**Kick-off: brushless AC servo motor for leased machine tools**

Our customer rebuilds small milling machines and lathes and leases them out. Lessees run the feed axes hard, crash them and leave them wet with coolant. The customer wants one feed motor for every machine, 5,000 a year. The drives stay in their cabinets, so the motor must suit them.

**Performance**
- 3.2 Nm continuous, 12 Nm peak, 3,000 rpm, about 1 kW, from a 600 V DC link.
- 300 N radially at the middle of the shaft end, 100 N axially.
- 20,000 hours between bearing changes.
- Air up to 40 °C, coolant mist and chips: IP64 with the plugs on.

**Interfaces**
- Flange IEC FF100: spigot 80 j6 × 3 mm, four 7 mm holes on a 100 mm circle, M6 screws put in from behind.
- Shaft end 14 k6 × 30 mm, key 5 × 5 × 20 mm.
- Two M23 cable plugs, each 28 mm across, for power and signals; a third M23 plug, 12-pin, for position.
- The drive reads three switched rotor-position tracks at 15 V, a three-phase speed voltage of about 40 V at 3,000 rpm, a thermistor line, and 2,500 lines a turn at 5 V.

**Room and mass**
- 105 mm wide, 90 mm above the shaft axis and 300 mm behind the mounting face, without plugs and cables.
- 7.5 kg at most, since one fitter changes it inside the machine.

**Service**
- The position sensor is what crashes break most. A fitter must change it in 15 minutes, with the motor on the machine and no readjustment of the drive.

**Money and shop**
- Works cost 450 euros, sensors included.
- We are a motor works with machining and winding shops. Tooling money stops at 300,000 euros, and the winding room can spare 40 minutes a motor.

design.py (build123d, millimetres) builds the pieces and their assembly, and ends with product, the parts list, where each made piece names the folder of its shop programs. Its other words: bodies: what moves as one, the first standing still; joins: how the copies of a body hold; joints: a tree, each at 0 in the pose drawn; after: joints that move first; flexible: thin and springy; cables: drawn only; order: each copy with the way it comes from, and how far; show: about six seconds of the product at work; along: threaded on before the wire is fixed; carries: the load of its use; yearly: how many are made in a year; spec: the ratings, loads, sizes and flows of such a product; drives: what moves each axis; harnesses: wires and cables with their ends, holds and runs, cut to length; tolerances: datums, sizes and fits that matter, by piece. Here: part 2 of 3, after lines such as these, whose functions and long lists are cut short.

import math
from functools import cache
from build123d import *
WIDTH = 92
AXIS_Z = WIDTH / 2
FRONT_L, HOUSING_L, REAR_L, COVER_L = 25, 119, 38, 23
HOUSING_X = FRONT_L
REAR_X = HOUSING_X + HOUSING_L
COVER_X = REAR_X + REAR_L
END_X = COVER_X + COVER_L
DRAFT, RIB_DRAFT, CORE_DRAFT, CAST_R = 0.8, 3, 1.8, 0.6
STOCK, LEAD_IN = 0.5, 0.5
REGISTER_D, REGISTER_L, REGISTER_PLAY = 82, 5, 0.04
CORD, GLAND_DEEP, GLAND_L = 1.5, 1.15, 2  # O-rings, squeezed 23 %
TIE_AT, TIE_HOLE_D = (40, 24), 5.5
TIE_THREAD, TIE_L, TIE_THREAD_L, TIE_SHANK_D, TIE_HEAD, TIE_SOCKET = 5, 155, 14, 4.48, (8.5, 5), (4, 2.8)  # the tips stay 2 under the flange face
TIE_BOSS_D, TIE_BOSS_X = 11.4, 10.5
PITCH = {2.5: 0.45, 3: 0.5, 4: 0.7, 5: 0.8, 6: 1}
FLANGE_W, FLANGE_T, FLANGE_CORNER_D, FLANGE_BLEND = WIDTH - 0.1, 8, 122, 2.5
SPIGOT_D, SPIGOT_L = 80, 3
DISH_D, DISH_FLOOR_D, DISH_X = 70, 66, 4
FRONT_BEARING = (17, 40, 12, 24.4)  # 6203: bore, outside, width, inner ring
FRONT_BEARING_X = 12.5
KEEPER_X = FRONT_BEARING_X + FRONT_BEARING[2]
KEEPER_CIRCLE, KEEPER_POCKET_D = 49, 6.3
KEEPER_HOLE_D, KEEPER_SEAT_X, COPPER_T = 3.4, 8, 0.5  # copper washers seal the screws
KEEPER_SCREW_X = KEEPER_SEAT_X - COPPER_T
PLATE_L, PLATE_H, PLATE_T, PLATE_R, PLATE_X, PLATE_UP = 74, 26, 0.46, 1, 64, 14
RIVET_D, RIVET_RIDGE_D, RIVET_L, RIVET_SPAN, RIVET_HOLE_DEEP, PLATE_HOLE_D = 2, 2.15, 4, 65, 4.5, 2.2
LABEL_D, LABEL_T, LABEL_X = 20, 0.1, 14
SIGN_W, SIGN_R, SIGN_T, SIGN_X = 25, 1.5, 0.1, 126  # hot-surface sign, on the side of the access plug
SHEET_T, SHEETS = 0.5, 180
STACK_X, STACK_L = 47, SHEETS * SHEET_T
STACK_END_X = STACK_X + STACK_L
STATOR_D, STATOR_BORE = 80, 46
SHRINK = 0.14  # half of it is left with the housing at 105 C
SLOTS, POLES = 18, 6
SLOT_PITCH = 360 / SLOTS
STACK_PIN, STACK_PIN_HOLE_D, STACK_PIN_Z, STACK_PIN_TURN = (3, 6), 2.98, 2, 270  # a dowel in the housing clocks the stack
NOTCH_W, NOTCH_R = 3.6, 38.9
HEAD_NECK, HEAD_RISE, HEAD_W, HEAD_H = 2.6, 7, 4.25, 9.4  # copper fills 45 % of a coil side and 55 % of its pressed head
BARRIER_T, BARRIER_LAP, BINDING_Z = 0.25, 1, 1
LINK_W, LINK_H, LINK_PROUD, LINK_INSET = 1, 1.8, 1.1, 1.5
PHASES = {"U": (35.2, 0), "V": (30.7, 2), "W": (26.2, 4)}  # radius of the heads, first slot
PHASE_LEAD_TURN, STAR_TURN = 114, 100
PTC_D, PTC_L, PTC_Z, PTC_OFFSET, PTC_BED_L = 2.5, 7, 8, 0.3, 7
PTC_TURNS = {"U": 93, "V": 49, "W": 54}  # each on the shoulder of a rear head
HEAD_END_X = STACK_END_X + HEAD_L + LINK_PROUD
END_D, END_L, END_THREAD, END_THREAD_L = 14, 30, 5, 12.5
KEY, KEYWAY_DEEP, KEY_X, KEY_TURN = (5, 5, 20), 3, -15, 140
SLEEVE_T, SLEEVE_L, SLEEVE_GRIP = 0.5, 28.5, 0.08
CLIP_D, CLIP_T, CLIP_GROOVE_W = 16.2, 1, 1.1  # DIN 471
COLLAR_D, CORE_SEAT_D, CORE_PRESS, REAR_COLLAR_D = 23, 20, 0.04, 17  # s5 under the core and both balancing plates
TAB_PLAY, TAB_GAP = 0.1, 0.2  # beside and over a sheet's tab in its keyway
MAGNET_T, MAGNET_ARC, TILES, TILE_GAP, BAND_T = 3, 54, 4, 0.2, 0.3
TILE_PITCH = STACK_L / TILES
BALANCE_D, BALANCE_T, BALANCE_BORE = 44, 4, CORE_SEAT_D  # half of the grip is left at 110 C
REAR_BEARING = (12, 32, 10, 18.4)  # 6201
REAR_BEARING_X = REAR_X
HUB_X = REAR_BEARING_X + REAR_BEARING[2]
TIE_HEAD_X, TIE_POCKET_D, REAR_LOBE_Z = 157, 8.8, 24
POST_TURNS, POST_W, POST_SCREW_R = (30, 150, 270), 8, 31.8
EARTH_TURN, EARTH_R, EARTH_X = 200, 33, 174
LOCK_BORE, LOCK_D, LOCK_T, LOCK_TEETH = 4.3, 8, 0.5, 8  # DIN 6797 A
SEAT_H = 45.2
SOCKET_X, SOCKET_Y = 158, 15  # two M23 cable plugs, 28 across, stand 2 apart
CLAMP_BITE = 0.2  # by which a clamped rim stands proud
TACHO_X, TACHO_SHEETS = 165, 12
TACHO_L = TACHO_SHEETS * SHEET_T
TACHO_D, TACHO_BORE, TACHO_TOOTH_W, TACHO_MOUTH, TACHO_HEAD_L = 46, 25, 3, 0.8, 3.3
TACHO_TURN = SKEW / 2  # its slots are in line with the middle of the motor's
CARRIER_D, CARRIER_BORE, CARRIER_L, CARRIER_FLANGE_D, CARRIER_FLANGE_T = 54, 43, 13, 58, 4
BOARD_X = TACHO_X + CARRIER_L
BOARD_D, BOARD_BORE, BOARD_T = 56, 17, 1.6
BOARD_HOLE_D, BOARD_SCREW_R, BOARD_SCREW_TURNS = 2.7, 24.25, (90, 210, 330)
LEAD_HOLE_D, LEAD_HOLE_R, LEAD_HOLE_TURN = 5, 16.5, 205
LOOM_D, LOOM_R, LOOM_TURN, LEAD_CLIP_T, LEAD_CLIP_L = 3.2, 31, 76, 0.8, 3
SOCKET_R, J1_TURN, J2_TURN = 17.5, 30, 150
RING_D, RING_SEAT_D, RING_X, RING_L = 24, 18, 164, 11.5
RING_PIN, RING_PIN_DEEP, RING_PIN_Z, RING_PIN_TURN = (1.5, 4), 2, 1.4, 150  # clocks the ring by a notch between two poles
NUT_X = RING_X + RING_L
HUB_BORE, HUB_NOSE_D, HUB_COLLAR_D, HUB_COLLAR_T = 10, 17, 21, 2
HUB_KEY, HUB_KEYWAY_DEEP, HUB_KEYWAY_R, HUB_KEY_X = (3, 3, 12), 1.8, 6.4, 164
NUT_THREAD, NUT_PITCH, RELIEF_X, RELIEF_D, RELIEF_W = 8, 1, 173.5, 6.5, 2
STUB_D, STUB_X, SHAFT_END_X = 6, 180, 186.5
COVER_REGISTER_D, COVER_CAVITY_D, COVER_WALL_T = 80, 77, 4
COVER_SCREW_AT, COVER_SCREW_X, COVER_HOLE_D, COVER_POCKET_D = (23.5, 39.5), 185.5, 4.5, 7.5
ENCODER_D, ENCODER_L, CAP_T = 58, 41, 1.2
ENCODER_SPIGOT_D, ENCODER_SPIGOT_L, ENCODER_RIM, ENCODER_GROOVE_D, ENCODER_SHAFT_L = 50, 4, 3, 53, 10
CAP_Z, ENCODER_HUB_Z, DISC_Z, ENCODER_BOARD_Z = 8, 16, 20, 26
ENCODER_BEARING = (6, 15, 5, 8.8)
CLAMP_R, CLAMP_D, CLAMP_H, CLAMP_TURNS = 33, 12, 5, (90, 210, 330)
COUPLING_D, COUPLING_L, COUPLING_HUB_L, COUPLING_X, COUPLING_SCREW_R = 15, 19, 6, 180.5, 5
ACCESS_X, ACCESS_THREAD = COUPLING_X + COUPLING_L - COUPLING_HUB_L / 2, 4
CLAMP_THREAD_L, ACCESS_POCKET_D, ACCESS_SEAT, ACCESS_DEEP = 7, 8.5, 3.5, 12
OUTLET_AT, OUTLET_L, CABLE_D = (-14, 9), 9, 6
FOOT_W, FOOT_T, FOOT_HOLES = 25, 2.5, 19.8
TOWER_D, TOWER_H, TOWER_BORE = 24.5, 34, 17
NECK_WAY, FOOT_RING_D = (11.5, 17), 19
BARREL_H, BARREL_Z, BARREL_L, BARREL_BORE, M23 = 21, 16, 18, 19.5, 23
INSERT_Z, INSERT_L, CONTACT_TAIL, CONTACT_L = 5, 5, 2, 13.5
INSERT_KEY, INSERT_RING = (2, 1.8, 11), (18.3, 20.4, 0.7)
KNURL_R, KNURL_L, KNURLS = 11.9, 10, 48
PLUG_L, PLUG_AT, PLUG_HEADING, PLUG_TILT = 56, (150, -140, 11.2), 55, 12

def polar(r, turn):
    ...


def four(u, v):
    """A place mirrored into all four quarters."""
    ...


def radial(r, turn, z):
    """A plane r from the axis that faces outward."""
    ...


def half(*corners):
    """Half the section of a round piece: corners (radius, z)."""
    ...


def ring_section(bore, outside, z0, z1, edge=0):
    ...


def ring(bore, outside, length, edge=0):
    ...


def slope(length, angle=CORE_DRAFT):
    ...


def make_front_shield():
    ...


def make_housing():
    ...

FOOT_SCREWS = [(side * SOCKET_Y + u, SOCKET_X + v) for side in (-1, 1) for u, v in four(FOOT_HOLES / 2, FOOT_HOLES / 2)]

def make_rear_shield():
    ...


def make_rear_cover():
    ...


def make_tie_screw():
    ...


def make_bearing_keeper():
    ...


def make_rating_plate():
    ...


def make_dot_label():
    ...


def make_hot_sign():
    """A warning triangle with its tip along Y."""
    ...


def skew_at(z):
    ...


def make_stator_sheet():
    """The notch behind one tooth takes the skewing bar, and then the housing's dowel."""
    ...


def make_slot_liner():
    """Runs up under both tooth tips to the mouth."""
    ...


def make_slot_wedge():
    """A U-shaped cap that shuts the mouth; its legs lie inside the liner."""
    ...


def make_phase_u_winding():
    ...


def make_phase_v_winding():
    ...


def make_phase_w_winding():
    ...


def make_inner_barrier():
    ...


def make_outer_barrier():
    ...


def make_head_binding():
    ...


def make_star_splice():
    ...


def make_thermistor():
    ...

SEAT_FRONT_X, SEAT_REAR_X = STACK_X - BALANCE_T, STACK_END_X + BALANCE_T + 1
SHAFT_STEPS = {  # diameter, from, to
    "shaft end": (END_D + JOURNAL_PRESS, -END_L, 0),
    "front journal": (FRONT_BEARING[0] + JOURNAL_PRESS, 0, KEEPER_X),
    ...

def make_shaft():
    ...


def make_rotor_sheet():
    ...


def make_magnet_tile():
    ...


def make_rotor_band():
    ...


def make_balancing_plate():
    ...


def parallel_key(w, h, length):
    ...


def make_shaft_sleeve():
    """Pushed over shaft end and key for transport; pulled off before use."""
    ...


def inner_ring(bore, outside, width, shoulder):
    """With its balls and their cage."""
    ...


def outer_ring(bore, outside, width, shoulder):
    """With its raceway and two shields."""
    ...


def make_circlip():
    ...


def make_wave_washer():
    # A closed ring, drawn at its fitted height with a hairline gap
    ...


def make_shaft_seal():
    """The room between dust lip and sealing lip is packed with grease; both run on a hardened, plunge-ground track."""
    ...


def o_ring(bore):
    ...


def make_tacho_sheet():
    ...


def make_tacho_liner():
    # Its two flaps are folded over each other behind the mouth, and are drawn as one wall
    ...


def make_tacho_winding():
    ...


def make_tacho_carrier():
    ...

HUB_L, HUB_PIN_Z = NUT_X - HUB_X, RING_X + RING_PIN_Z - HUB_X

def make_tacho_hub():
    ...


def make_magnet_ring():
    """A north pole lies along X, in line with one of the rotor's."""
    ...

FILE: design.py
def make_ring_pin():
    # Its slit is drawn shut
    return ring(RING_PIN[0] - 0.6, *RING_PIN, 0.1)


def make_hall_board():
    with BuildPart() as part:
        with BuildSketch():
            Circle(BOARD_D / 2)
            Circle(BOARD_BORE / 2, mode=Mode.SUBTRACT)
            with Locations(*[polar(BOARD_SCREW_R, a) for a in BOARD_SCREW_TURNS]):
                Circle(BOARD_HOLE_D / 2, mode=Mode.SUBTRACT)
            with Locations(polar(LEAD_HOLE_R, LEAD_HOLE_TURN)):
                Circle(LEAD_HOLE_D / 2, mode=Mode.SUBTRACT)
        extrude(amount=BOARD_T)
    return part.part


def make_lead_clip():
    """Lies under a board screw and holds the feedback wires clear of the coupling."""
    screw, eye = polar(BOARD_SCREW_R, BOARD_SCREW_TURNS[0]), polar(LOOM_R, LOOM_TURN)
    with BuildPart() as part:
        with BuildSketch():
            SlotCenterPoint((Vector(screw) + Vector(eye)) / 2, eye, LOOM_D + 2)
        extrude(amount=LEAD_CLIP_T)
        with Locations(eye):
            Cylinder(LOOM_D / 2 + LEAD_CLIP_T, LEAD_CLIP_L, align=(Align.CENTER, Align.CENTER, Align.MIN))
            Hole(LOOM_D / 2)
        with Locations(screw):
            Hole(BOARD_HOLE_D / 2)
    return part.part


# ---------------------------------------------------------------- coupling and encoder

def make_coupling():
    folds, r = 4, COUPLING_D / 2
    fold = (COUPLING_L - 2 * COUPLING_HUB_L) / folds
    wave = [(r - 0.3 if k % 2 else r - 2.3, COUPLING_HUB_L + k * fold / 2) for k in range(2 * folds + 1)]
    with BuildPart() as part:
        revolve(half(*wave, *[(u - 0.6, z) for u, z in wave[::-1]]), Axis.Z)
        for z in (0, COUPLING_L - COUPLING_HUB_L):
            middle = z + COUPLING_HUB_L / 2
            revolve(ring_section(STUB_D, COUPLING_D, z, z + COUPLING_HUB_L, 0.3), Axis.Z)
            # Slit hub, drawn shut by an M2 cap screw; hubs, screws and bellows are one solid
            with Locations((0, r / 2 + 1, middle)):
                Box(0.6, r, COUPLING_HUB_L, mode=Mode.SUBTRACT)
            with Locations(Pos(2, COUPLING_SCREW_R, middle) * Rot(0, 90, 0)):
                Cylinder(2.1, 6, align=(Align.CENTER, Align.CENTER, Align.MIN), mode=Mode.SUBTRACT)
                add(cap_screw(2, 6))
    return part.part


def make_encoder_flange():
    r, groove, spigot, seat = ENCODER_D / 2, ENCODER_GROOVE_D / 2, (ENCODER_SPIGOT_D - REGISTER_PLAY) / 2, ENCODER_BEARING[1] / 2
    with BuildPart() as part:
        revolve(half((seat, -ENCODER_SPIGOT_L), (spigot - LEAD_IN, -ENCODER_SPIGOT_L), (spigot, LEAD_IN - ENCODER_SPIGOT_L), (spigot, 0), (r, 0), (r, ENCODER_RIM),
                     (groove, ENCODER_RIM), (groove, 2 * ENCODER_RIM), (r, 2 * ENCODER_RIM), (r, CAP_Z), (r - CAP_T, CAP_Z), (r - CAP_T, CAP_Z + 4),
                     (seat + 3, CAP_Z + 4), (seat + 3, ENCODER_HUB_Z), (seat, ENCODER_HUB_Z)), Axis.Z)
    return part.part


def make_encoder_cap():
    r = ENCODER_D / 2
    with BuildPart() as part:
        revolve(half((r - CAP_T, CAP_Z), (r, CAP_Z), (r, ENCODER_L, 2), (0, ENCODER_L), (0, ENCODER_L - CAP_T), (r - CAP_T, ENCODER_L - CAP_T, 1)), Axis.Z)
        with Locations((*OUTLET_AT, ENCODER_L)):
            Hole(8 / 2, 2 * CAP_T)
    return part.part


def make_encoder_gland():
    with BuildPart() as part:
        with BuildSketch():
            RegularPolygon(11 / 2, 6, major_radius=False)
        extrude(amount=4)
        revolve(half((0, -4), (4, -4), (4, 0), (5, 0), (5, OUTLET_L - 4), (3.6, OUTLET_L), (0, OUTLET_L)), Axis.Z)
    return part.part


def make_encoder_shaft():
    r, tip = STUB_D / 2, -ENCODER_SPIGOT_L - ENCODER_SHAFT_L
    with BuildPart() as part:
        revolve(half((0, tip), (r - LEAD_IN, tip), (r, tip + LEAD_IN), (r, ENCODER_HUB_Z), (r + 1, ENCODER_HUB_Z), (r + 1, DISC_Z - 2), (9, DISC_Z - 2),
                     (9, DISC_Z), (5, DISC_Z), (5, DISC_Z + 2), (0, DISC_Z + 2)), Axis.Z)
        with Locations((0, -r, tip)):
            Box(STUB_D, 1, 2 * (ENCODER_SHAFT_L - 1), mode=Mode.SUBTRACT)
    return part.part


def make_encoder_scanner():
    r = ENCODER_D / 2 - CAP_T - 1
    with BuildPart() as part:
        revolve(ring_section(2 * r - 6, 2 * r, CAP_Z + 4, ENCODER_BOARD_Z), Axis.Z)
        revolve(half((14, CAP_Z + 4), (r - 1, CAP_Z + 4), (r - 1, ENCODER_BOARD_Z), (14, ENCODER_BOARD_Z), (14, DISC_Z + 1.6), (22, DISC_Z + 1.6),
                     (22, DISC_Z - 0.6), (14, DISC_Z - 0.6)), Axis.Z, 40)
    return part.part


def make_encoder_board():
    with BuildPart() as part:
        revolve(ring_section(0, ENCODER_D - 2 * CAP_T - 2, 0, BOARD_T), Axis.Z)
        with BuildSketch(Plane.XY.offset(BOARD_T)):
            with Locations((8, 8), (8, -8), (-10, -10)):
                Rectangle(10, 6)
        extrude(amount=1.8)
    return part.part


def make_encoder_clamp():
    with BuildPart() as part:
        foot = CLAMP_R - ENCODER_D / 2 - 0.2
        revolve(half((1.6, CLAMP_BITE), (foot, CLAMP_BITE), (foot, ENCODER_RIM), (CLAMP_D / 2, ENCODER_RIM), (CLAMP_D / 2, CLAMP_H), (1.6, CLAMP_H)), Axis.Z)
        split(bisect_by=Plane.YZ.offset(foot), keep=Keep.BOTTOM)
    return part.part


# ---------------------------------------------------------------- connectors

POWER_PINS = dict(zip(("U", "V", "W", "PE"), (polar(5, a) for a in (45, 135, 225, 315))))
# M23 insert, 12 pins, counted counter-clockwise from the mouth: 9 lies at the key, 10 beside 1 and 2, and 11 away from the key
SIGNAL_PINS = {**{str(n): polar(6.3, 180 + 40 * n) for n in range(1, 10)}, **{str(n): polar(2.6, 120 * (n - 11)) for n in (10, 11, 12)}}


def make_connector_body():
    barrel = Plane.YZ.shift_origin((0, 0, BARREL_H))
    with BuildPart() as part:
        revolve(half((0, 0), (TOWER_D / 2, 0), (TOWER_D / 2, TOWER_H, 1), (0, TOWER_H)), Axis.Z)
        with BuildSketch(barrel):
            Circle(M23 / 2 - 0.7)
        extrude(amount=BARREL_Z)
        # Flutes for the foot screws
        with BuildSketch():
            with GridLocations(FOOT_HOLES, FOOT_HOLES, 2, 2):
                Circle(3.1)
        extrude(amount=TOWER_H, mode=Mode.SUBTRACT)
        with BuildSketch():
            RectangleRounded(FOOT_W, FOOT_W, 2.5)
            with GridLocations(FOOT_HOLES, FOOT_HOLES, 2, 2):
                Circle(3.2 / 2, mode=Mode.SUBTRACT)
        extrude(amount=FOOT_T)
        # Lead way, and the groove of the foot's O-ring
        revolve(ring_section(0, TOWER_BORE, 0, TOWER_H - 2.5), Axis.Z, mode=Mode.SUBTRACT)
        with BuildSketch(barrel):
            RectangleRounded(*NECK_WAY, 4)
        extrude(amount=BARREL_Z, mode=Mode.SUBTRACT)
        revolve(ring_section(FOOT_RING_D - 0.5, FOOT_RING_D - 0.5 + 2 * GLAND_L, 0, GLAND_DEEP), Axis.Z, mode=Mode.SUBTRACT)
    return part.part


def insert_key():
    with BuildPart() as part:
        with Locations((-BARREL_BORE / 2, 0, INSERT_Z)):
            Box(*INSERT_KEY, align=(Align.CENTER, Align.CENTER, Align.MIN))
    return part.part


def make_connector_barrel():
    """The wired insert slides in from the mouth, along the key, onto a shoulder; a snap ring holds it."""
    r, bore, groove = M23 / 2, BARREL_BORE / 2, INSERT_Z + INSERT_L
    with BuildPart() as part:
        revolve(half((bore - 0.8, 0), (r, 0), (KNURL_R, 0.4), (KNURL_R, KNURL_L), (r - 0.6, KNURL_L + 1), (r - 0.6, 12), (r, 12.6), (r, BARREL_L - 0.7), (r - 0.7, BARREL_L),
                     (bore + 0.3, BARREL_L), (bore, BARREL_L - 0.3), (bore, INSERT_Z), (bore - 0.8, INSERT_Z)), Axis.Z)
        revolve(ring_section(0, INSERT_RING[1], groove, groove + INSERT_RING[2] + 0.1), Axis.Z, mode=Mode.SUBTRACT)
        add(insert_key())
        with BuildSketch(Plane.XY.offset(1.5)):
            with PolarLocations(KNURL_R, KNURLS):
                Rectangle(0.4, 0.4, rotation=45)
        extrude(amount=KNURL_L, mode=Mode.SUBTRACT)
    return part.part


def insert(pins, pin_d):
    with BuildPart() as part:
        with BuildSketch(Plane.XY.offset(INSERT_Z)):
            Circle(BARREL_BORE / 2)
            with Locations(*pins.values()):
                Circle(pin_d / 2, mode=Mode.SUBTRACT)
        extrude(amount=INSERT_L)
        add(insert_key(), mode=Mode.SUBTRACT)
    return part.part


def make_insert_ring():
    bore, outside, thickness = INSERT_RING
    with BuildPart() as part:
        revolve(Rot(0, 0, -160) * ring_section(bore, outside, 0, thickness), Axis.Z, 320)
    return part.part


def contact(d):
    """A turned pin with its solder cup behind the insert."""
    r, tip = d / 2, CONTACT_L - CONTACT_TAIL
    with BuildPart() as part:
        revolve(half((0, -CONTACT_TAIL), (r + 0.3, -CONTACT_TAIL), (r + 0.3, 0), (r, 0), (r, tip, 0.8 * r), (0, tip)), Axis.Z)
    return part.part


def make_plug_shell():
    """Z runs toward the mouth, from 5 mm behind the insert."""
    r, bore, back = M23 / 2, BARREL_BORE / 2, BARREL_L - PLUG_L
    with BuildPart() as part:
        revolve(half((0, back), (5.5, back), (7, back + 1.5), (7, back + 11), (r, back + 13), (r, 11), (r - 0.7, 11.5), (r - 0.7, 13), (r, 13.5), (r, BARREL_L - 0.7),
                     (r - 0.7, BARREL_L), (bore, BARREL_L), (bore, back + 16), (0, back + 16)), Axis.Z)
        add(insert_key())
    return part.part


def make_plug_grip():
    r, back = M23 / 2, BARREL_L - PLUG_L + 13
    with BuildPart() as part:
        revolve(half((r, back), (7, back - 2), (7, back - 6), (13.5, back - 6, 2.5), (13.5, -10, 0.6), (12.4, -10), (12.4, -8), (13.2, -8), (13.2, -3), (12.4, -3), (12.4, -1.5),
                     (13.2, -1.5), (13.2, 4, 1), (r, 4)), Axis.Z)
    return part.part


# ---------------------------------------------------------------- fasteners

def cap_screw(d, length):
    head, key = {2: (3.8, 1.5), 3: (5.5, 2.5), 4: (7, 3)}[d]
    with BuildPart() as part:
        revolve(half((0, -length), (0.38 * d, -length), (d / 2, 0.12 * d - length), (d / 2, 0), (head / 2, 0), (head / 2, 0.9 * d), (0.45 * head, d), (0, d)), Axis.Z)
        with BuildSketch(Plane.XY.offset(d)):
            RegularPolygon(key / 2, 6, major_radius=False)
        extrude(amount=-0.55 * d, mode=Mode.SUBTRACT)
    return part.part


def pan_screw(d, length):
    head, high = {2.5: (5, 2.1), 3: (5.6, 2.4), 4: (8, 3.1)}[d]
    with BuildPart() as part:
        revolve(half((0, -length), (0.38 * d, -length), (d / 2, 0.12 * d - length), (d / 2, 0), (head / 2, 0), (head / 2, high, high / 2), (0, high)), Axis.Z)
        with BuildSketch(Plane.XY.offset(high)):
            Rectangle(0.5 * head, 0.2 * d)
            Rectangle(0.2 * d, 0.5 * head)
        extrude(amount=-0.55 * high, mode=Mode.SUBTRACT)
    return part.part


def make_access_plug():
    with BuildPart() as part:
        revolve(half((0, -5), (1.5, -5), (2, -4.5), (2, 0), (3.8, 0), (3.8, 0.4), (3, 2.2, 2), (0, 2.2)), Axis.Z)
        with BuildSketch(Plane.XY.offset(2.2)):
            RegularPolygon(2.5 / 2, 6, major_radius=False)
        extrude(amount=-1.3, mode=Mode.SUBTRACT)
    return part.part


def make_earth_lock_washer():
    with BuildPart() as part:
        with BuildSketch():
            Circle(LOCK_D / 2)
            Circle(LOCK_BORE / 2, mode=Mode.SUBTRACT)
            with PolarLocations(LOCK_D / 2, LOCK_TEETH):
                Rectangle(1.8, 1.2, mode=Mode.SUBTRACT)
        extrude(amount=LOCK_T)
    return part.part


def make_hub_nut():
    with BuildPart() as part:
        with BuildSketch():
            RegularPolygon(13 / 2, 6, major_radius=False)
            Circle(NUT_THREAD / 2, mode=Mode.SUBTRACT)
        extrude(amount=4)
    return part.part


def make_stack_pin():
    with BuildPart() as part:
        Cylinder(STACK_PIN[0] / 2, STACK_PIN[1], align=(Align.CENTER, Align.CENTER, Align.MIN))
        chamfer(part.edges().filter_by(GeomType.CIRCLE), 0.2)
    return part.part


def make_drive_rivet():
    # Its three ridges are drawn as one round
    with BuildPart() as part:
        revolve(half((0, -RIVET_L), (RIVET_D / 2 - 0.2, -RIVET_L), (RIVET_RIDGE_D / 2, 0.5 - RIVET_L), (RIVET_RIDGE_D / 2, 0), (1.8, 0), (1.8, 1.3, 1.2), (0, 1.3)), Axis.Z)
    return part.part


# ---------------------------------------------------------------- places

def on_axis(x, turn=0, across=(0, 0)):
    """A piece's Z along the shaft, x behind the flange face, turned about the shaft and then moved across it."""
    return Location(Plane(origin=(x, 0, AXIS_Z), x_dir=(0, 1, 0), z_dir=(1, 0, 0))) * Rot(0, 0, turn) * Pos(*across)


def spot(x, r, turn):
    y, z = polar(r, turn)
    return [x, y, AXIS_Z + z]


FLIP = Rot(180, 0, 0)
SEAT_Z = AXIS_Z + SEAT_H
FEET = [Pos(SOCKET_X, side * SOCKET_Y, SEAT_Z) for side in (-1, 1)]
POWER, SIGNAL = (foot * Pos(BARREL_Z, 0, BARREL_H) * Rot(0, 90, 0) for foot in FEET)
PLUG = Pos(*PLUG_AT) * Rot(0, 0, PLUG_HEADING + 180) * Rot(0, 90 + PLUG_TILT, 0) * Pos(0, 0, -BARREL_L)
OUTLET = on_axis(END_X + ENCODER_L + OUTLET_L, 0, OUTLET_AT)
PLUG_TAIL = PLUG * Pos(0, 0, BARREL_L - PLUG_L)
PLATE = Pos(PLATE_X, -WIDTH / 2, AXIS_Z + PLATE_UP) * Rot(90, 0, 0)
ACCESS = Pos(ACCESS_X, WIDTH / 2 - ACCESS_SEAT, AXIS_Z + COUPLING_SCREW_R) * Rot(-90, 0, 0)
STACK_ENDS = [on_axis(STACK_X) * FLIP, on_axis(STACK_END_X)]
PTC_X = STACK_END_X + PTC_Z
WASHER_X, WASHER_T, LUG_T = TACHO_X + CARRIER_FLANGE_T, 0.8, 0.8
ENCODER_BEARINGS = [on_axis(END_X - ENCODER_SPIGOT_L + 1), on_axis(END_X + ENCODER_HUB_Z - ENCODER_BEARING[2])]

if __name__ == "__main__":
    stator_sheet, rotor_sheet, tacho_sheet = make_stator_sheet(), make_rotor_sheet(), make_tacho_sheet()
    liner, wedge, tile, tacho_liner = make_slot_liner(), make_slot_wedge(), make_magnet_tile(), make_tacho_liner()
    body, barrel, clamp = make_connector_body(), make_connector_barrel(), make_encoder_clamp()
    thick_pin, thin_pin, foot_screw = contact(2), contact(1), pan_screw(3, 6)
    assembly = Compound(children=[
        on_axis(HOUSING_X) * make_housing(),  # Housing-1
        on_axis(STACK_X) * radial(NOTCH_R + TAB_GAP, STACK_PIN_TURN, STACK_PIN_Z).location * make_stack_pin(),  # Stack pin-1
        on_axis(0) * make_front_shield(),  # Front shield-1
        on_axis(REAR_X) * make_rear_shield(),  # Rear shield-1
        on_axis(COVER_X) * make_rear_cover(),  # Rear cover-1
        *[on_axis(x) * o_ring(REGISTER_D) for x in (HOUSING_X + CORD / 2, REAR_X - CORD / 2)],  # Shield O-ring
        on_axis(COVER_X - CORD / 2) * o_ring(COVER_REGISTER_D),  # Cover O-ring-1
        *[on_axis(TIE_HEAD_X, 0, at) * make_tie_screw() for at in four(*TIE_AT)],  # Tie screw
        *[on_axis(COVER_SCREW_X, 0, at) * cap_screw(4, 10) for at in four(*COVER_SCREW_AT)],  # Cover screw
        ACCESS * ring(4.3, 8, COPPER_T),  # Access washer-1
        ACCESS * Pos(0, 0, COPPER_T) * make_access_plug(),  # Access plug-1
        on_axis(EARTH_X + LUG_T, EARTH_TURN, (EARTH_R, 0)) * make_earth_lock_washer(),  # Earth lock washer-1
        on_axis(EARTH_X + LUG_T + LOCK_T, EARTH_TURN, (EARTH_R, 0)) * pan_screw(4, 8),  # Earth screw-1
        PLATE * make_rating_plate(),  # Rating plate-1
        *[PLATE * Pos(side * RIVET_SPAN / 2, 0, PLATE_T) * make_drive_rivet() for side in (-1, 1)],  # Drive rivet
        Pos(LABEL_X, 0, AXIS_Z + FLANGE_W / 2 - slope(LABEL_X + STOCK, DRAFT)) * Rot(0, DRAFT, 0) * make_dot_label(),  # Dot label-1
        Pos(SIGN_X, WIDTH / 2, AXIS_Z) * Rot(-90, 0, 0) * Rot(0, 0, 180) * make_hot_sign(),  # Hot sign-1

        *[on_axis(STACK_X + k * SHEET_T, skew_at((k + 0.5) * SHEET_T)) * stator_sheet for k in range(SHEETS)],  # Stator sheet
        *[on_axis(STACK_X, k * SLOT_PITCH) * liner for k in range(SLOTS)],  # Slot liner
        *[on_axis(STACK_X, k * SLOT_PITCH) * wedge for k in range(SLOTS)],  # Slot wedge
        on_axis(STACK_X) * make_phase_u_winding(),  # Phase U winding-1
        on_axis(STACK_X) * make_phase_v_winding(),  # Phase V winding-1
        on_axis(STACK_X) * make_phase_w_winding(),  # Phase W winding-1
        *[end * Pos(0, 0, HEAD_RISE) * make_inner_barrier() for end in STACK_ENDS],  # Inner barrier
        *[end * Pos(0, 0, HEAD_RISE) * make_outer_barrier() for end in STACK_ENDS],  # Outer barrier
        *[end * Pos(0, 0, BINDING_Z) * make_head_binding() for end in STACK_ENDS],  # Head binding
        on_axis(HEAD_END_X, STAR_TURN, (PHASES["V"][0] - LINK_INSET, 0)) * make_star_splice(),  # Star splice-1
        *[on_axis(PTC_X, turn, (PHASES[phase][0] + PTC_OFFSET, 0)) * make_thermistor() for phase, turn in PTC_TURNS.items()],  # Thermistor

        on_axis(0, KEY_TURN) * make_shaft(),  # Shaft-1
        *[on_axis(STACK_X + k * SHEET_T, KEY_TURN) * rotor_sheet for k in range(SHEETS)],  # Rotor sheet
        *[on_axis(x) * make_balancing_plate() for x in (SEAT_FRONT_X, STACK_END_X)],  # Balancing plate
        *[on_axis(STACK_X + TILE_GAP / 2 + k * TILE_PITCH, KEY_TURN + pole * 360 / POLES) * tile for k in range(TILES) for pole in range(POLES)],  # Magnet tile
        on_axis(STACK_X) * make_rotor_band(),  # Rotor band-1
        on_axis(KEY_X, KEY_TURN, (END_D / 2 - KEYWAY_DEEP, 0)) * parallel_key(*KEY),  # Output key-1
        on_axis(-SLEEVE_L, KEY_TURN) * make_shaft_sleeve(),  # Shaft sleeve-1

        on_axis(DISH_X) * make_shaft_seal(),  # Shaft seal-1
        on_axis(FRONT_BEARING_X - CLIP_T) * make_circlip(),  # Circlip-1
        on_axis(FRONT_BEARING_X) * inner_ring(*FRONT_BEARING),  # Front bearing inner-1
        on_axis(FRONT_BEARING_X) * outer_ring(*FRONT_BEARING),  # Front bearing outer-1
        on_axis(KEEPER_X) * make_bearing_keeper(),  # Bearing keeper-1
        *[on_axis(KEEPER_SCREW_X, 90 * k, (KEEPER_CIRCLE / 2, 0)) * ring(3.2, 6, COPPER_T) for k in range(4)],  # Keeper washer
        *[on_axis(KEEPER_SCREW_X, 90 * k, (KEEPER_CIRCLE / 2, 0)) * FLIP * cap_screw(3, 20) for k in range(4)],  # Keeper screw
        on_axis(REAR_BEARING_X) * inner_ring(*REAR_BEARING),  # Rear bearing inner-1
        on_axis(REAR_BEARING_X) * outer_ring(*REAR_BEARING),  # Rear bearing outer-1
        on_axis(HUB_X) * make_wave_washer(),  # Wave washer-1

        on_axis(HUB_KEY_X, KEY_TURN, (HUB_BORE / 2 - HUB_KEYWAY_DEEP, 0)) * parallel_key(*HUB_KEY),  # Hub key-1
        on_axis(HUB_X, KEY_TURN) * make_tacho_hub(),  # Tacho hub-1
        on_axis(HUB_X, KEY_TURN) * radial(RING_SEAT_D / 2 - RING_PIN_DEEP, RING_PIN_TURN, HUB_PIN_Z).location * make_ring_pin(),  # Ring pin-1
        on_axis(RING_X, KEY_TURN) * make_magnet_ring(),  # Magnet ring-1
        on_axis(NUT_X) * make_hub_nut(),  # Hub nut-1
        on_axis(TACHO_X) * make_tacho_carrier(),  # Tacho carrier-1
        *[on_axis(TACHO_X + k * SHEET_T) * tacho_sheet for k in range(TACHO_SHEETS)],  # Tacho sheet
        *[on_axis(TACHO_X, TACHO_TURN + k * SLOT_PITCH) * tacho_liner for k in range(SLOTS)],  # Tacho liner
        on_axis(TACHO_X) * make_tacho_winding(),  # Tacho winding-1
        *[on_axis(WASHER_X, a, (POST_SCREW_R, 0)) * ring(3.2, 9, WASHER_T) for a in POST_TURNS],  # Clamp washer
        *[on_axis(WASHER_X + WASHER_T, a, (POST_SCREW_R, 0)) * cap_screw(3, 6) for a in POST_TURNS],  # Tacho screw
        on_axis(BOARD_X) * make_hall_board(),  # Hall board-1
        on_axis(BOARD_X + BOARD_T) * make_lead_clip(),  # Lead clip-1
        *[on_axis(BOARD_X + BOARD_T + under, a, (BOARD_SCREW_R, 0)) * pan_screw(2.5, 6) for a, under in zip(BOARD_SCREW_TURNS, (LEAD_CLIP_T, 0, 0))],  # Board screw

        on_axis(COUPLING_X) * make_coupling(),  # Coupling-1
        on_axis(END_X - CORD / 2) * o_ring(ENCODER_SPIGOT_D),  # Encoder O-ring-1
        on_axis(END_X) * make_encoder_flange(),  # Encoder flange-1
        on_axis(END_X) * make_encoder_cap(),  # Encoder cap-1
        on_axis(END_X + ENCODER_L, 0, OUTLET_AT) * make_encoder_gland(),  # Encoder gland-1
        on_axis(END_X) * make_encoder_shaft(),  # Encoder shaft-1
        *[at * inner_ring(*ENCODER_BEARING) for at in ENCODER_BEARINGS],  # Encoder bearing inner
        *[at * outer_ring(*ENCODER_BEARING) for at in ENCODER_BEARINGS],  # Encoder bearing outer
        on_axis(END_X + DISC_Z) * ring(10, 42, 1),  # Encoder disc-1
        on_axis(END_X, 70) * make_encoder_scanner(),  # Encoder scanner-1
        on_axis(END_X + ENCODER_BOARD_Z) * make_encoder_board(),  # Encoder board-1
        *[on_axis(END_X, a, (CLAMP_R, 0)) * clamp for a in CLAMP_TURNS],  # Encoder clamp
        *[on_axis(END_X + CLAMP_H, a, (CLAMP_R, 0)) * cap_screw(3, 10) for a in CLAMP_TURNS],  # Clamp screw

        FEET[0] * body,  # Power connector-1
        POWER * barrel,  # Power barrel-1
        POWER * insert(POWER_PINS, 2),  # Power insert-1
        *[POWER * Pos(*at, INSERT_Z) * thick_pin for at in POWER_PINS.values()],  # Power contact
        POWER * Pos(0, 0, INSERT_Z + INSERT_L) * make_insert_ring(),  # Power insert ring-1
        FEET[1] * body,  # Signal connector-1
        SIGNAL * barrel,  # Signal barrel-1
        SIGNAL * insert(SIGNAL_PINS, 1),  # Signal insert-1
        *[SIGNAL * Pos(*at, INSERT_Z) * thin_pin for at in SIGNAL_PINS.values()],  # Signal contact
        SIGNAL * Pos(0, 0, INSERT_Z + INSERT_L) * make_insert_ring(),  # Signal insert ring-1
        *[foot * Pos(0, 0, GLAND_DEEP / 2) * o_ring(FOOT_RING_D) for foot in FEET],  # Foot O-ring
        *[Pos(x, y, SEAT_Z + FOOT_T) * foot_screw for y, x in FOOT_SCREWS],  # Foot screw
        PLUG * make_plug_shell(),  # Plug shell-1
        PLUG * make_plug_grip(),  # Plug grip-1
        PLUG * insert(SIGNAL_PINS, 1),  # Plug insert-1
        *[PLUG * Pos(*at, INSERT_Z) * thin_pin for at in SIGNAL_PINS.values()],  # Plug contact
    ])


# ---------------------------------------------------------------- product

def copies(name, count):
    return [f"{name}-{k + 1}" for k in range(count)]


def put(names, way=None, travel=0, **words):
    return {"put": [names] if isinstance(names, str) else names, **({"from": way, "travel": travel} if way else {}), **words}


def outward(turn):
    return [0, *polar(1, turn)]


def fit(d, start, end, size):
    """The band of a round seat about a piece's Z, on its size as drawn."""
    return {"at": [-d / 2, 0, (start + end) / 2], "size": size}


def cup(place, at=(0, 0)):
    """Where a wire meets a connector's contact."""
    return list((place * Pos(*at, INSERT_Z - CONTACT_TAIL)).position)


def power_lead(net, start, way, colour, amps):
    """One wire up the tower of the power connector to its contact."""
    end = cup(POWER, POWER_PINS[net])
    x = way[-1][0]
    return {"name": f"Lead {net}", "after": "Board screw-2",
            "ends": {"start": start, "pin": {"on": f"Power contact-{list(POWER_PINS).index(net) + 1}", "by": "solder", "at": end, "out": FRONT}},
            "runs": [["start", WIRE_L[net], *way, [x, end[1], end[2] - 8], [x + 8, end[1], end[2]], "pin"]],
            "wires": [[net, "start.1", "pin.1", f"0.75 mm2 {colour} PTFE 600 V", amps]]}


def phase_lead(phase, loop_r, colour):
    """Through the window, and round a service loop in the feedback cavity."""
    at = spot(HEAD_END_X, PHASES[phase][0] - LINK_INSET, PHASE_LEAD_TURN)
    way = [*[spot(x, loop_r, turn) for x, turn in POWER_LOOP], [160, cup(POWER, POWER_PINS[phase])[1], SEAT_Z - 3]]
    return power_lead(phase, {"on": WINDING[phase], "by": "lead", "at": at, "out": REAR}, way, colour, 2.2)


def thermistor_end(phase):
    turn = PTC_TURNS[phase]
    return {"on": THERMISTOR[phase], "by": "lead", "at": spot(PTC_X + PTC_L, PHASES[phase][0] + PTC_OFFSET, turn), "out": REAR, "row": outward(turn + 90), "pitch": 0.9}


FRONT, REAR, ABOVE, NEAR, FAR = [-1, 0, 0], [1, 0, 0], [0, 0, 1], [0, -1, 0], [0, 1, 0]
PAINT = "#3a3b37 paint"
ENCODER = "incremental encoder, 58 mm synchro flange, 2500 lines, 5 V 70 mA TTL, for 100 C, with axial cable"
GREASE = "polyurea grease for 160 C"
FIXED_BEARING, FLOATING_BEARING = f"deep groove ball bearing 6203-2Z/C3, 17x40x12, {GREASE}", f"deep groove ball bearing 6201-2Z/C3, 12x32x10, {GREASE}"
POWER_SOCKET = "M23 angled flange receptacle, front-loaded insert with 4 power pins, 630 V 20 A"
SIGNAL_SOCKET = "M23 angled flange receptacle, front-loaded insert with 12 signal pins, 150 V 7 A"
LAMINATE, ARAMID = "aramid laminate NMN, class F 155 C", {"material": "aramid laminate", "finish": "#e8dcb8 plastic", "flexible": True}
CABLE_PLUG = "M23 straight cable plug, 12 signal pins, insulated grip"

STATOR_SHEETS, ROTOR_SHEETS, TACHO_STACK = copies("Stator sheet", SHEETS), copies("Rotor sheet", SHEETS), copies("Tacho sheet", TACHO_SHEETS)
LINERS, WEDGES, MAGNETS = copies("Slot liner", SLOTS), copies("Slot wedge", SLOTS), copies("Magnet tile", POLES * TILES)
WINDING = {phase: f"Phase {phase} winding-1" for phase in PHASES}
THERMISTOR = dict(zip(PHASES, copies("Thermistor", 3)))
SLOT_PHASES = "UWV" * POLES
ENCODER_ROTOR = ["Encoder shaft-1", "Encoder disc-1", *copies("Encoder bearing inner", 2)]
ENCODER_CASE = ["Encoder flange-1", "Encoder cap-1", "Encoder gland-1", "Encoder scanner-1", "Encoder board-1", *copies("Encoder bearing outer", 2)]
PLUG_PARTS = ["Plug shell-1", "Plug grip-1", "Plug insert-1", *copies("Plug contact", 12)]
FEEDBACK = [  # net, pin of the signal connector, colour, amps; in the order of the board's plug J1
    ("+15V", "4", "red", 0.02), ("GND", "5", "blue", 0.02), ("HALL_R", "3", "green", 0.005), ("HALL_T", "2", "grey", 0.005), ("HALL_S", "1", "yellow", 0.005),
    ("TACHO_R", "11", "brown", 0.005), ("TACHO_S", "12", "orange", 0.005), ("TACHO_T", "7", "violet", 0.005), ("TACHO_N", "6", "black", 0.005)]
ENCODER_CORES = [("A", "5", "brown"), ("/A", "6", "green"), ("B", "8", "grey"), ("/B", "1", "pink"), ("Z", "3", "red"), ("/Z", "4", "black"), ("0V", "10", "white"), ("+5V", "12", "blue")]
WIRE_L = {"U": 96, "V": 104, "W": 102, "PE": 92, "tacho": 41, "board": 44, "port": 40, "ptc U": 33, "ptc V": 12, "ptc W": 15, "ptc loop": 50, "tower": 34}
POWER_LOOP = [(163, 104), (169, 94), (177, 101), (173, 112)]  # x, turn
CABLE_WAY = [
    (275, -10, 53), (291, -3, 52), (309, 29, 40), (303, 41, 28), (287, 42, 13), (273, 29, 6), (267, -3, 11), (273, -29, 20), (279, -40, 43), (283, -30, 63), (289, -6, 67),
    (294, 11, 48), (295, 13, 28), (293, 21, 13), (287, 40, 4), (270, 66, 6), (250, 100, 12), (216, 121, 37), (179, 108, 72), (145, 83, 99), (120, 48, 119), (110, 10, 128),
    (118, -34, 120), (134, -51, 90), (147, -67, 56), (164, -75, 23), (178, -86, 8), (195, -103, 5), (229, -112, 6), (261, -101, 11), (282, -75, 18), (279, -51, 35),
    (256, -38, 43), (227, -43, 37), (202, -67, 30)]
CABLE_CURVE = Edge.make_spline([Vector(p) for p in (OUTLET.position, *CABLE_WAY, PLUG_TAIL.position)], [Vector(REAR), PLUG_TAIL.z_axis.direction], scale=False)

product = {
    "name": "Brushless AC servo motor, 92 mm frame, with add-on encoder",
    "yearly": 5000,
    "pieces": {
        "Housing": {"folder": "housing", "material": "aluminium 6063-T6", "finish": PAINT},
        "Front shield": {"folder": "front_shield", "material": "aluminium A380", "finish": PAINT, "inside": "aluminium",
                         "threads": [{"male": False, "d": TIE_THREAD, "pitch": PITCH[TIE_THREAD], "from": [*at, TIE_BOSS_X], "to": [*at, 0]} for at in four(*TIE_AT)]},
        "Rear shield": {"folder": "rear_shield", "material": "aluminium A380", "finish": PAINT},
        "Rear cover": {"folder": "rear_cover", "material": "aluminium A380", "finish": PAINT},
        "Tie screw": {"folder": "tie_screw", "material": "bolt steel 23MnB4", "finish": "zinc steel",
                      "threads": [{"male": True, "d": TIE_THREAD, "pitch": PITCH[TIE_THREAD], "from": [0, 0, TIE_THREAD_L - TIE_L], "to": [0, 0, -TIE_L]}]},
        "Bearing keeper": {"folder": "bearing_keeper", "material": "steel C45", "finish": "zinc steel"},
        "Rating plate": {"folder": "rating_plate", "material": "aluminium 5052-H32", "finish": "aluminium"},
        "Stator sheet": {"folder": "stator_sheet", "material": "electrical steel M400-50A", "finish": "steel"},
        "Rotor sheet": {"folder": "rotor_sheet", "material": "electrical steel M400-50A", "finish": "steel"},
        "Tacho sheet": {"folder": "tacho_sheet", "material": "electrical steel M400-50A", "finish": "steel"},
        "Shaft": {"folder": "shaft", "material": "alloy steel 42CrMo4", "finish": "steel"},
        "Balancing plate": {"folder": "balancing_plate", "material": "brass C360", "finish": "brass"},
        "Tacho hub": {"folder": "tacho_hub", "material": "free-cutting steel 11SMnPb30", "finish": "blackened steel"},
        "Tacho carrier": {"folder": "tacho_carrier", "material": "aluminium 6061-T6", "finish": "aluminium"},
        "Hall board": {"folder": "hall_board", "material": "FR4", "finish": "green plastic"},
        **{f"Phase {phase} winding": {"bought": f"enamelled copper wire 0.56 mm, grade 2, class F, 77 m for phase {phase}", "material": "copper", "finish": "copper", "grams": 170} for phase in PHASES},
        "Tacho winding": {"bought": "enamelled copper wire 0.125 mm, class F, 140 m", "material": "copper", "finish": "copper", "grams": 16},
        "Slot liner": {"bought": f"{LAMINATE}, slot strip 0.2 mm", **ARAMID, "grams": 0.6},
        "Slot wedge": {"bought": f"{LAMINATE}, U-shaped slot cap 0.25 mm", **ARAMID, "grams": 0.2},
        "Inner barrier": {"bought": f"{LAMINATE}, phase strip 0.25 mm, 185 long", **ARAMID, "grams": 0.5},
        "Outer barrier": {"bought": f"{LAMINATE}, phase strip 0.25 mm, 215 long", **ARAMID, "grams": 0.6},
        "Head binding": {"bought": f"{LAMINATE}, head wrap 0.25 mm, 245 long", **ARAMID, "grams": 1.1},
        "Tacho liner": {"bought": f"{LAMINATE}, slot strip 0.15 mm", **ARAMID, "grams": 0.02},
        "Star splice": {"bought": "insulated copper splice for magnet wire", "material": "copper", "finish": "#e8dcb8 plastic", "grams": 0.4},
        "Thermistor": {"bought": "bead of a triple PTC thermistor DIN 44082, 140 C, double sleeved for safe separation, tested at 4 kV", "finish": "blue plastic", "grams": 0.3},
        "Magnet tile": {"bought": "Sm2Co17 arc magnet 54 deg x 22.3 x 3", "finish": "#77797c paint", "grams": 11},
        "Rotor band": {"bought": "epoxy glass banding tape 0.1 mm, three layers", "finish": "#cfd2b0 plastic", "grams": 7, "flexible": True},
        "Magnet ring": {"bought": "SmCo ring magnet 24 x 18 x 11.5, six poles, with index notch", "finish": "#77797c paint", "grams": 19},
        "Ring pin": {"bought": "spring pin ISO 8752 1.5x4, stainless", "material": "stainless spring steel 301", "finish": "stainless steel", "grams": 0.04},
        "Stack pin": {"bought": "ISO2338 3x6"},
        "Output key": {"bought": "parallel key DIN 6885 A 5x5x20", "material": "steel C45", "finish": "steel", "grams": 3.7},
        "Hub key": {"bought": "parallel key DIN 6885 A 3x3x12", "material": "steel C45", "finish": "steel", "grams": 0.8},
        "Shaft sleeve": {"bought": "shaft protection sleeve 14 mm", "material": "LDPE", "finish": "#f3eab0 plastic", "grams": 1, "flexible": True},
        "Dot label": {"bought": "self-adhesive film label, round, 20 mm", "material": "PET", "finish": "#e02a35 plastic", "grams": 0.04},
        "Hot sign": {"bought": "self-adhesive hot-surface sign ISO 7010 W017, 25 mm, film and glue for 150 C", "material": "PET", "finish": "#f5c400 plastic", "grams": 0.04},
        "Drive rivet": {"bought": "round head grooved pin ISO 8746 2x4", "finish": "zinc steel", "grams": 0.2},
        "Front bearing inner": {"bought": FIXED_BEARING, "material": "bearing steel 100Cr6", "finish": "steel", "grams": 30},
        "Front bearing outer": {"bought": FIXED_BEARING, "material": "bearing steel 100Cr6", "finish": "steel", "grams": 37},
        "Rear bearing inner": {"bought": FLOATING_BEARING, "material": "bearing steel 100Cr6", "finish": "steel", "grams": 17},
        "Rear bearing outer": {"bought": FLOATING_BEARING, "material": "bearing steel 100Cr6", "finish": "steel", "grams": 21},
        "Circlip": {"bought": "circlip DIN 471 17x1", "material": "spring steel", "finish": "blackened steel", "grams": 0.8, "flexible": True},
        "Wave washer": {"bought": "bearing preload wave washer 31.4 x 26.5 x 0.35, free height 3, 50 N at 1.5", "material": "spring steel", "finish": "blackened steel", "grams": 0.6, "flexible": True},
        "Shaft seal": {"bought": "radial shaft seal DIN 3760 AS 17x28x7 FKM, with dust lip, greased for life", "material": "rubber FKM", "finish": "black rubber", "grams": 4},
        "Shield O-ring": {"bought": "ORING 82x1.5", "material": "rubber FKM"},
        "Cover O-ring": {"bought": "ORING 78x1.5", "material": "rubber FKM"},
        "Encoder O-ring": {"bought": "ORING 50x1.5", "material": "rubber NBR"},
        "Foot O-ring": {"bought": "ORING 19x1.5", "material": "rubber FKM"},
        "Cover screw": {"bought": "ISO4762 M4x10"},
        "Keeper screw": {"bought": "ISO4762 M3x20"},
        "Clamp screw": {"bought": "ISO4762 M3x10"},
        "Tacho screw": {"bought": "ISO4762 M3x6"},
        "Foot screw": {"bought": "ISO7045 M3x6", "finish": "blackened steel"},
        "Earth screw": {"bought": "ISO7045 M4x8"},
        "Earth lock washer": {"bought": "toothed lock washer DIN 6797 A 4.3", "material": "spring steel", "finish": "zinc steel", "grams": 0.1},
        "Board screw": {"bought": "ISO7045 M2.5x6"},
        "Access plug": {"bought": "ISO7380 M4x5", "finish": "blackened steel"},
        "Access washer": {"bought": "soft copper sealing washer 4.3 x 8 x 0.5", "material": "copper", "finish": "copper", "grams": 0.16},
        "Keeper washer": {"bought": "soft copper sealing washer 3.2 x 6 x 0.5", "material": "copper", "finish": "copper", "grams": 0.09},
        "Hub nut": {"bought": "ISO4035 M8x1"},
        "Clamp washer": {"bought": "large washer ISO 7093 M3", "finish": "zinc steel", "grams": 0.3},
        "Lead clip": {"bought": "screw-on nylon wire clip, 3.2 mm, heat-stabilised for 120 C", "material": "PA6", "finish": "white plastic", "grams": 0.1},
        "Encoder clamp": {"bought": "eccentric clamp for a 58 mm synchro flange", "finish": "zinc steel", "grams": 2},
        "Coupling": {"bought": "stainless bellows coupling 6/6, 15 x 19, with clamp hubs", "finish": "stainless steel", "grams": 7},
        "Encoder flange": {"bought": ENCODER, "finish": "aluminium", "grams": 100},
        "Encoder cap": {"bought": ENCODER, "finish": "#1c1c1b paint", "grams": 70},
        "Encoder gland": {"bought": ENCODER, "finish": "nickel", "grams": 8},
        "Encoder shaft": {"bought": ENCODER, "finish": "stainless steel", "grams": 13},
        "Encoder bearing inner": {"bought": ENCODER, "finish": "steel", "grams": 1.3},
        "Encoder bearing outer": {"bought": ENCODER, "finish": "steel", "grams": 2.7},
        "Encoder disc": {"bought": ENCODER, "finish": "clear", "grams": 3},
        "Encoder scanner": {"bought": ENCODER, "finish": "black plastic", "grams": 13},
        "Encoder board": {"bought": ENCODER, "finish": "green plastic", "grams": 10},
        "Power connector": {"bought": POWER_SOCKET, "material": "zinc", "finish": PAINT, "grams": 60},
        "Power barrel": {"bought": POWER_SOCKET, "finish": "nickel", "grams": 20},
        "Power insert": {"bought": POWER_SOCKET, "material": "PA6-GF30 V0", "finish": "black plastic", "grams": 3},
        "Power insert ring": {"bought": POWER_SOCKET, "material": "stainless spring steel 301", "finish": "stainless steel", "grams": 0.3, "flexible": True},
        "Power contact": {"bought": POWER_SOCKET, "finish": "brass", "grams": 0.4},
        "Signal connector": {"bought": SIGNAL_SOCKET, "material": "zinc", "finish": PAINT, "grams": 60},
        "Signal barrel": {"bought": SIGNAL_SOCKET, "finish": "nickel", "grams": 20},
        "Signal insert": {"bought": SIGNAL_SOCKET, "material": "PA6-GF30 V0", "finish": "black plastic", "grams": 3},
        "Signal insert ring": {"bought": SIGNAL_SOCKET, "material": "stainless spring steel 301", "finish": "stainless steel", "grams": 0.3, "flexible": True},
        "Signal contact": {"bought": SIGNAL_SOCKET, "finish": "brass", "grams": 0.1},
        "Plug shell": {"bought": CABLE_PLUG, "finish": "nickel", "grams": 55},
        "Plug grip": {"bought": CABLE_PLUG, "material": "PA6", "finish": "black plastic", "grams": 5},
        "Plug insert": {"bought": CABLE_PLUG, "material": "PA6-GF30 V0", "finish": "black plastic", "grams": 3},
        "Plug contact": {"bought": CABLE_PLUG, "finish": "brass", "grams": 0.1},
    },
    "bodies": {
        "frame": ["Housing-1"],
        "rotor": ["Shaft-1", *ROTOR_SHEETS, *copies("Balancing plate", 2), *MAGNETS, "Rotor band-1", "Output key-1", "Shaft sleeve-1", "Circlip-1", "Front bearing inner-1",
                  "Rear bearing inner-1", "Hub key-1", "Tacho hub-1", "Ring pin-1", "Magnet ring-1", "Hub nut-1", "Coupling-1", *ENCODER_ROTOR],
    },
    "joins": [
        # All three stacks are bonded by their baking varnish; the windings and their insulation by the impregnating resin.
        # A liner or magnet sticks to every sheet that it lies on, and is joined here to the middle one
        *[[a, b, "glue"] for stack in (STATOR_SHEETS, ROTOR_SHEETS, TACHO_STACK) for a, b in zip(stack, stack[1:])],
        *[[sheet, "Housing-1", "press"] for sheet in STATOR_SHEETS],
        ["Stack pin-1", "Housing-1", "press"],
        *[[liner, other, "glue"] for liner, wedge, phase in zip(LINERS, WEDGES, SLOT_PHASES) for other in (wedge, WINDING[phase])],
        *[[strip, STATOR_SHEETS[SHEETS // 2], "glue"] for strip in LINERS],
        *[[tape, WINDING[phase], "glue"] for name, phase in (("Head binding", "U"), ("Outer barrier", "V"), ("Inner barrier", "W")) for tape in copies(name, 2)],
        *[["Star splice-1", winding, "solder"] for winding in WINDING.values()],
        *[[THERMISTOR[phase], WINDING[phase], "glue"] for phase in PHASES],
        *[[piece, "Shaft-1", "press"] for piece in (*ROTOR_SHEETS, *copies("Balancing plate", 2), "Front bearing inner-1", "Rear bearing inner-1", "Output key-1", "Hub key-1", "Shaft sleeve-1")],
        *[[magnet, ROTOR_SHEETS[(2 * (k // POLES) + 1) * SHEETS // (2 * TILES)], "glue"] for k, magnet in enumerate(MAGNETS)],
        *[["Rotor band-1", magnet, "glue"] for magnet in MAGNETS],
        ["Circlip-1", "Shaft-1", "snap"],
        ["Shaft seal-1", "Front shield-1", "press"],
        ["Ring pin-1", "Tacho hub-1", "press"],
        ["Magnet ring-1", "Tacho hub-1", "glue"],
        # Threadlocker; the screws get it too, all but the earth screw and the access plug, and have no join for it
        ["Hub nut-1", "Shaft-1", "glue"],
        *[[sheet, "Tacho carrier-1", "glue"] for sheet in TACHO_STACK],
        *[[liner, other, "glue"] for liner in copies("Tacho liner", SLOTS) for other in (TACHO_STACK[TACHO_SHEETS // 2], "Tacho winding-1")],
        *[[f"{name} insert ring-1", f"{name} barrel-1", "snap"] for name in ("Power", "Signal")],
        ["Coupling-1", "Shaft-1", "clamp"],
        ["Coupling-1", "Encoder shaft-1", "clamp"],
        *[[rivet, "Housing-1", "press"] for rivet in copies("Drive rivet", 2)],
        *[[clamp, "Encoder flange-1", "clamp"] for clamp in copies("Encoder clamp", 3)],
        ["Dot label-1", "Front shield-1", "glue"],
        ["Hot sign-1", "Housing-1", "glue"],
    ],
    "tolerances": {
        "Front shield": {"features": [fit(SPIGOT_D, -SPIGOT_L, 0, [-0.007, 0.012])]},  # j6
        "Shaft": {"features": [fit(*SHAFT_STEPS["shaft end"], [-0.004, 0.007]),  # k6
                               fit(SHAFT_STEPS["front journal"][0], FRONT_BEARING_X, KEEPER_X, "js5"), fit(*SHAFT_STEPS["rear journal"], "js5"),  # k5
                               fit(*SHAFT_STEPS["core seat"], "js5")]},  # s5
        # Core and plates stay tight over their whole bands, cold and hot; the loosest stator lets go with the housing at about 109 C, and then relies on its dowel
        "Rotor sheet": {"features": [fit(CORE_SEAT_D, 0, SHEET_T, [-0.028, 0.028])]},
        "Balancing plate": {"features": [fit(BALANCE_BORE, 0, BALANCE_T, "JS7")]},
        "Stator sheet": {"features": [fit(STATOR_D, 0, SHEET_T, [-0.046, 0.046])]},
        "Housing": {"features": [fit(STATOR_D - SHRINK, 0, HOUSING_L, [-0.012, 0.012])]},
    },
    "joints": [{"name": "shaft", "type": "hinge", "on": "frame", "moves": "rotor", "at": [FRONT_BEARING_X + FRONT_BEARING[2] / 2, 0, AXIS_Z], "axis": REAR}],
    "drives": [{"joint": "shaft", "by": [WINDING["U"], MAGNETS[0]], "rated": 3.2, "peak": 12, "speed": 18000, "brake": False}],
    "carries": [{"on": ["Shaft-1"], "newtons": 300}],
    # The drive, its fuses and the stop circuit stand in a cabinet of their own.
    # 600 V link, 2.2 A: power connector, U, V and W to the winding, earth to the rear shield.
    # 15 V, 20 mA: signal connector to the Hall board's J1; the tachometer comes in at J2; the three thermistors, in series, go to pins 9 and 10 in a sleeve of their own.
    # 5 V, 70 mA: the encoder's own screened cable and plug.
    "harnesses": [
        # The phase and thermistor leads come with the stator and pass the window as the rear shield goes on; here they are laid later
        # Their service loops give 30 mm, so that each insert is soldered, or unsoldered, 15 mm outside its barrel.
        # Earth lug, lead clip and J1 are still loose then; the slack is drawn back through the open feedback cavity.
        phase_lead("U", 35.5, "black"), phase_lead("V", 33.5, "brown"), phase_lead("W", 31.5, "grey"),
        power_lead("PE", {"on": "Earth screw-1", "by": "ring M4", "at": spot(EARTH_X, EARTH_R, EARTH_TURN), "out": outward(EARTH_TURN - 95), "row": REAR},
                   [spot(175, 33, 155), spot(172, 33, 133), spot(164, 34.5, 120), [162, -16.5, SEAT_Z - 3]], "green-yellow", 0),
        {"name": "Tachometer", "after": "Board screw-2",
         "ends": {"coil": {"on": "Tacho winding-1", "by": "lead", "at": spot(TACHO_X + TACHO_L + TACHO_HEAD_L, LEAD_HOLE_R, LEAD_HOLE_TURN), "out": REAR,
                           "row": outward(LEAD_HOLE_TURN), "pitch": 0.8},
                  "board": {"board": "Hall board-1", "ref": "J2", "fitted_in_place": True}},  # the crimped contacts pass the board's hole, and then take their housing
         "runs": [["coil", WIRE_L["tacho"], spot(189, LEAD_HOLE_R, LEAD_HOLE_TURN), spot(196, LEAD_HOLE_R, (LEAD_HOLE_TURN + J2_TURN) / 2), "board"]],
         "wires": [[net, f"coil.{k + 1}", f"board.{k + 1}", f"AWG28 {colour} PTFE", amps] for k, (net, _, colour, amps) in enumerate(FEEDBACK[-4:])]},
        {"name": "Feedback", "after": "Board screw-2",
         "ends": {"board": {"board": "Hall board-1", "ref": "J1", "after": "Board screw-1"},
                  **{f"ptc {phase}": thermistor_end(phase) for phase in PHASES},
                  "pins": {"on": "Signal insert-1", "by": "solder", "at": cup(SIGNAL), "out": FRONT, "pins": {pin: cup(SIGNAL, at) for pin, at in SIGNAL_PINS.items()}}},
         "holds": {"clip": {"by": "Lead clip-1", "at": spot(BOARD_X + BOARD_T + LEAD_CLIP_L / 2, LOOM_R, LOOM_TURN), "along": FRONT},
                   "beads": {"at": spot(163, 33, 50), "along": REAR},
                   "fork": {"at": [SOCKET_X, SOCKET_Y, SEAT_Z], "along": ABOVE}},
         "runs": [["board", WIRE_L["board"], spot(197, 22, 55), spot(189, LOOM_R, LOOM_TURN), "clip", WIRE_L["port"], spot(166, 32, 72), "fork"],
                  {"via": ["ptc U", WIRE_L["ptc U"], spot(156, 35, 91), spot(158.5, 32, 80), spot(158.5, 32, 60), "beads"], "cover": "white sleeve"},
                  *[{"via": [end, WIRE_L[end], "beads"], "cover": "white sleeve"} for end in ("ptc V", "ptc W")],
                  {"via": ["beads", WIRE_L["ptc loop"], spot(173, 34, 45), spot(178, 35, 53), spot(171, 36, 60), "fork"], "cover": "white sleeve"},
                  ["fork", WIRE_L["tower"], "pins"]],
         "wires": [*[[net, f"board.{k + 1}", f"pins.{pin}", f"AWG26 {colour} PTFE", amps] for k, (net, pin, colour, amps) in enumerate(FEEDBACK)],
                   *[[f"PTC{k + 1}", *ends, "AWG26 white PTFE 600 V", 0.002]
                     for k, ends in enumerate([("pins.9", "ptc U.1"), ("ptc U.2", "ptc V.1"), ("ptc V.2", "ptc W.1"), ("ptc W.2", "pins.10")])]]},
        {"name": "Encoder cable", "after": "Plug shell-1",
         "ends": {"encoder": {"on": "Encoder gland-1", "by": "lead", "at": list(OUTLET.position), "out": REAR},
                  "plug": {"on": "Plug shell-1", "drawn": "Plug shell-1", "by": "M23 12", "at": list(PLUG_TAIL.position), "out": list(-PLUG_TAIL.z_axis.direction)}},
         "runs": [{"via": ["encoder", round(CABLE_CURVE.length), *[list(CABLE_CURVE @ (k / 120)) for k in range(1, 120)], "plug"], "dressed": True}],
         "cables": [{"kind": "4x2x0.14 twisted-pair screened PUR cable", "d": CABLE_D, "from": "encoder", "to": "plug",
                     "cores": [[net, str(k + 1), pin, colour, 0.07 if net in ("0V", "+5V") else 0.02] for k, (net, pin, colour) in enumerate(ENCODER_CORES)]}]},
    ],
    "order": [
        # The coils are wound on formers and drawn into the slots
        {"group": "stator", "steps": [
            put(STATOR_SHEETS[0]), *[put(sheet, REAR, 5) for sheet in STATOR_SHEETS[1:]],
            put(LINERS, in_place="threaded"),
            put(WINDING["U"], in_place="wound"), put(copies("Outer barrier", 2), in_place="wound"),
            put(WINDING["V"], in_place="wound"), put(copies("Inner barrier", 2), in_place="wound"),
            put(WINDING["W"], in_place="wound"), put(WEDGES, in_place="threaded"),
            put(list(THERMISTOR.values()), REAR, 15), put("Star splice-1", REAR, 10), put(copies("Head binding", 2), in_place="tied")]},
        {"group": "drive end", "steps": [
            put("Front shield-1"), put(["Front bearing inner-1", "Front bearing outer-1"], REAR, 25), put("Bearing keeper-1", REAR, 15),
            put(copies("Keeper washer", 4), FRONT, 15), put(copies("Keeper screw", 4), FRONT, 35), put("Shield O-ring-1", REAR, 10)]},
        # Both plates, and the rotor sheets as one bonded pack, are pressed on at 160 C; the band is wound soft and cures hard
        # The drive end is pressed on by its inner ring, with a tube through the empty seal seat; the circlip follows the same way.
        {"group": "rotor", "steps": [
            put("Shaft-1"), put("Balancing plate-1", REAR, 150),
            *[put(sheet, REAR, SHAFT_END_X - STACK_X + 2 - k * SHEET_T) for k, sheet in enumerate(ROTOR_SHEETS)],
            put("Balancing plate-2", REAR, 55),
            *[put(magnet, outward(KEY_TURN + k * 360 / POLES), 15) for k, magnet in enumerate(MAGNETS)],
            put("Rotor band-1", in_place="wound"),
            put(["Rear bearing inner-1", "Rear bearing outer-1"], REAR, 50), put("@drive end", FRONT, 65), put("Circlip-1", FRONT, 50)]},
        {"group": "rear shield", "steps": [put("Rear shield-1"), put("Shield O-ring-2", FRONT, 10), put("Wave washer-1", FRONT, 20)]},
        {"group": "tacho rotor", "steps": [put("Tacho hub-1"), put("Ring pin-1", outward(KEY_TURN + RING_PIN_TURN), 8), put("Magnet ring-1", REAR, 15)]},
        {"group": "tacho stator", "steps": [
            put(TACHO_STACK[0]), *[put(sheet, REAR, 5) for sheet in TACHO_STACK[1:]],
            put(copies("Tacho liner", SLOTS), REAR, 12), put("Tacho winding-1", in_place="wound"), put("Tacho carrier-1", REAR, 15)]},
        # The housing takes the stator at 160 C
        put("Housing-1"), put("Stack pin-1", outward(STACK_PIN_TURN), 10), put("@stator", REAR, 120),
        put("@rotor", FRONT, 170), put("@rear shield", REAR, 55), put(copies("Tie screw", 4), REAR, 175),
        put("Hub key-1", path=[[0, *polar(4, KEY_TURN)], [35, 0, 0]]), put("@tacho rotor", REAR, 40), put("Hub nut-1", REAR, 15),
        put("@tacho stator", REAR, 30), put(copies("Clamp washer", 3), REAR, 20), put(copies("Tacho screw", 3), REAR, 30),
        put("Hall board-1", REAR, 15), put(copies("Board screw", 3)[1:], REAR, 15),
        put(copies("Foot O-ring", 2), ABOVE, 10),
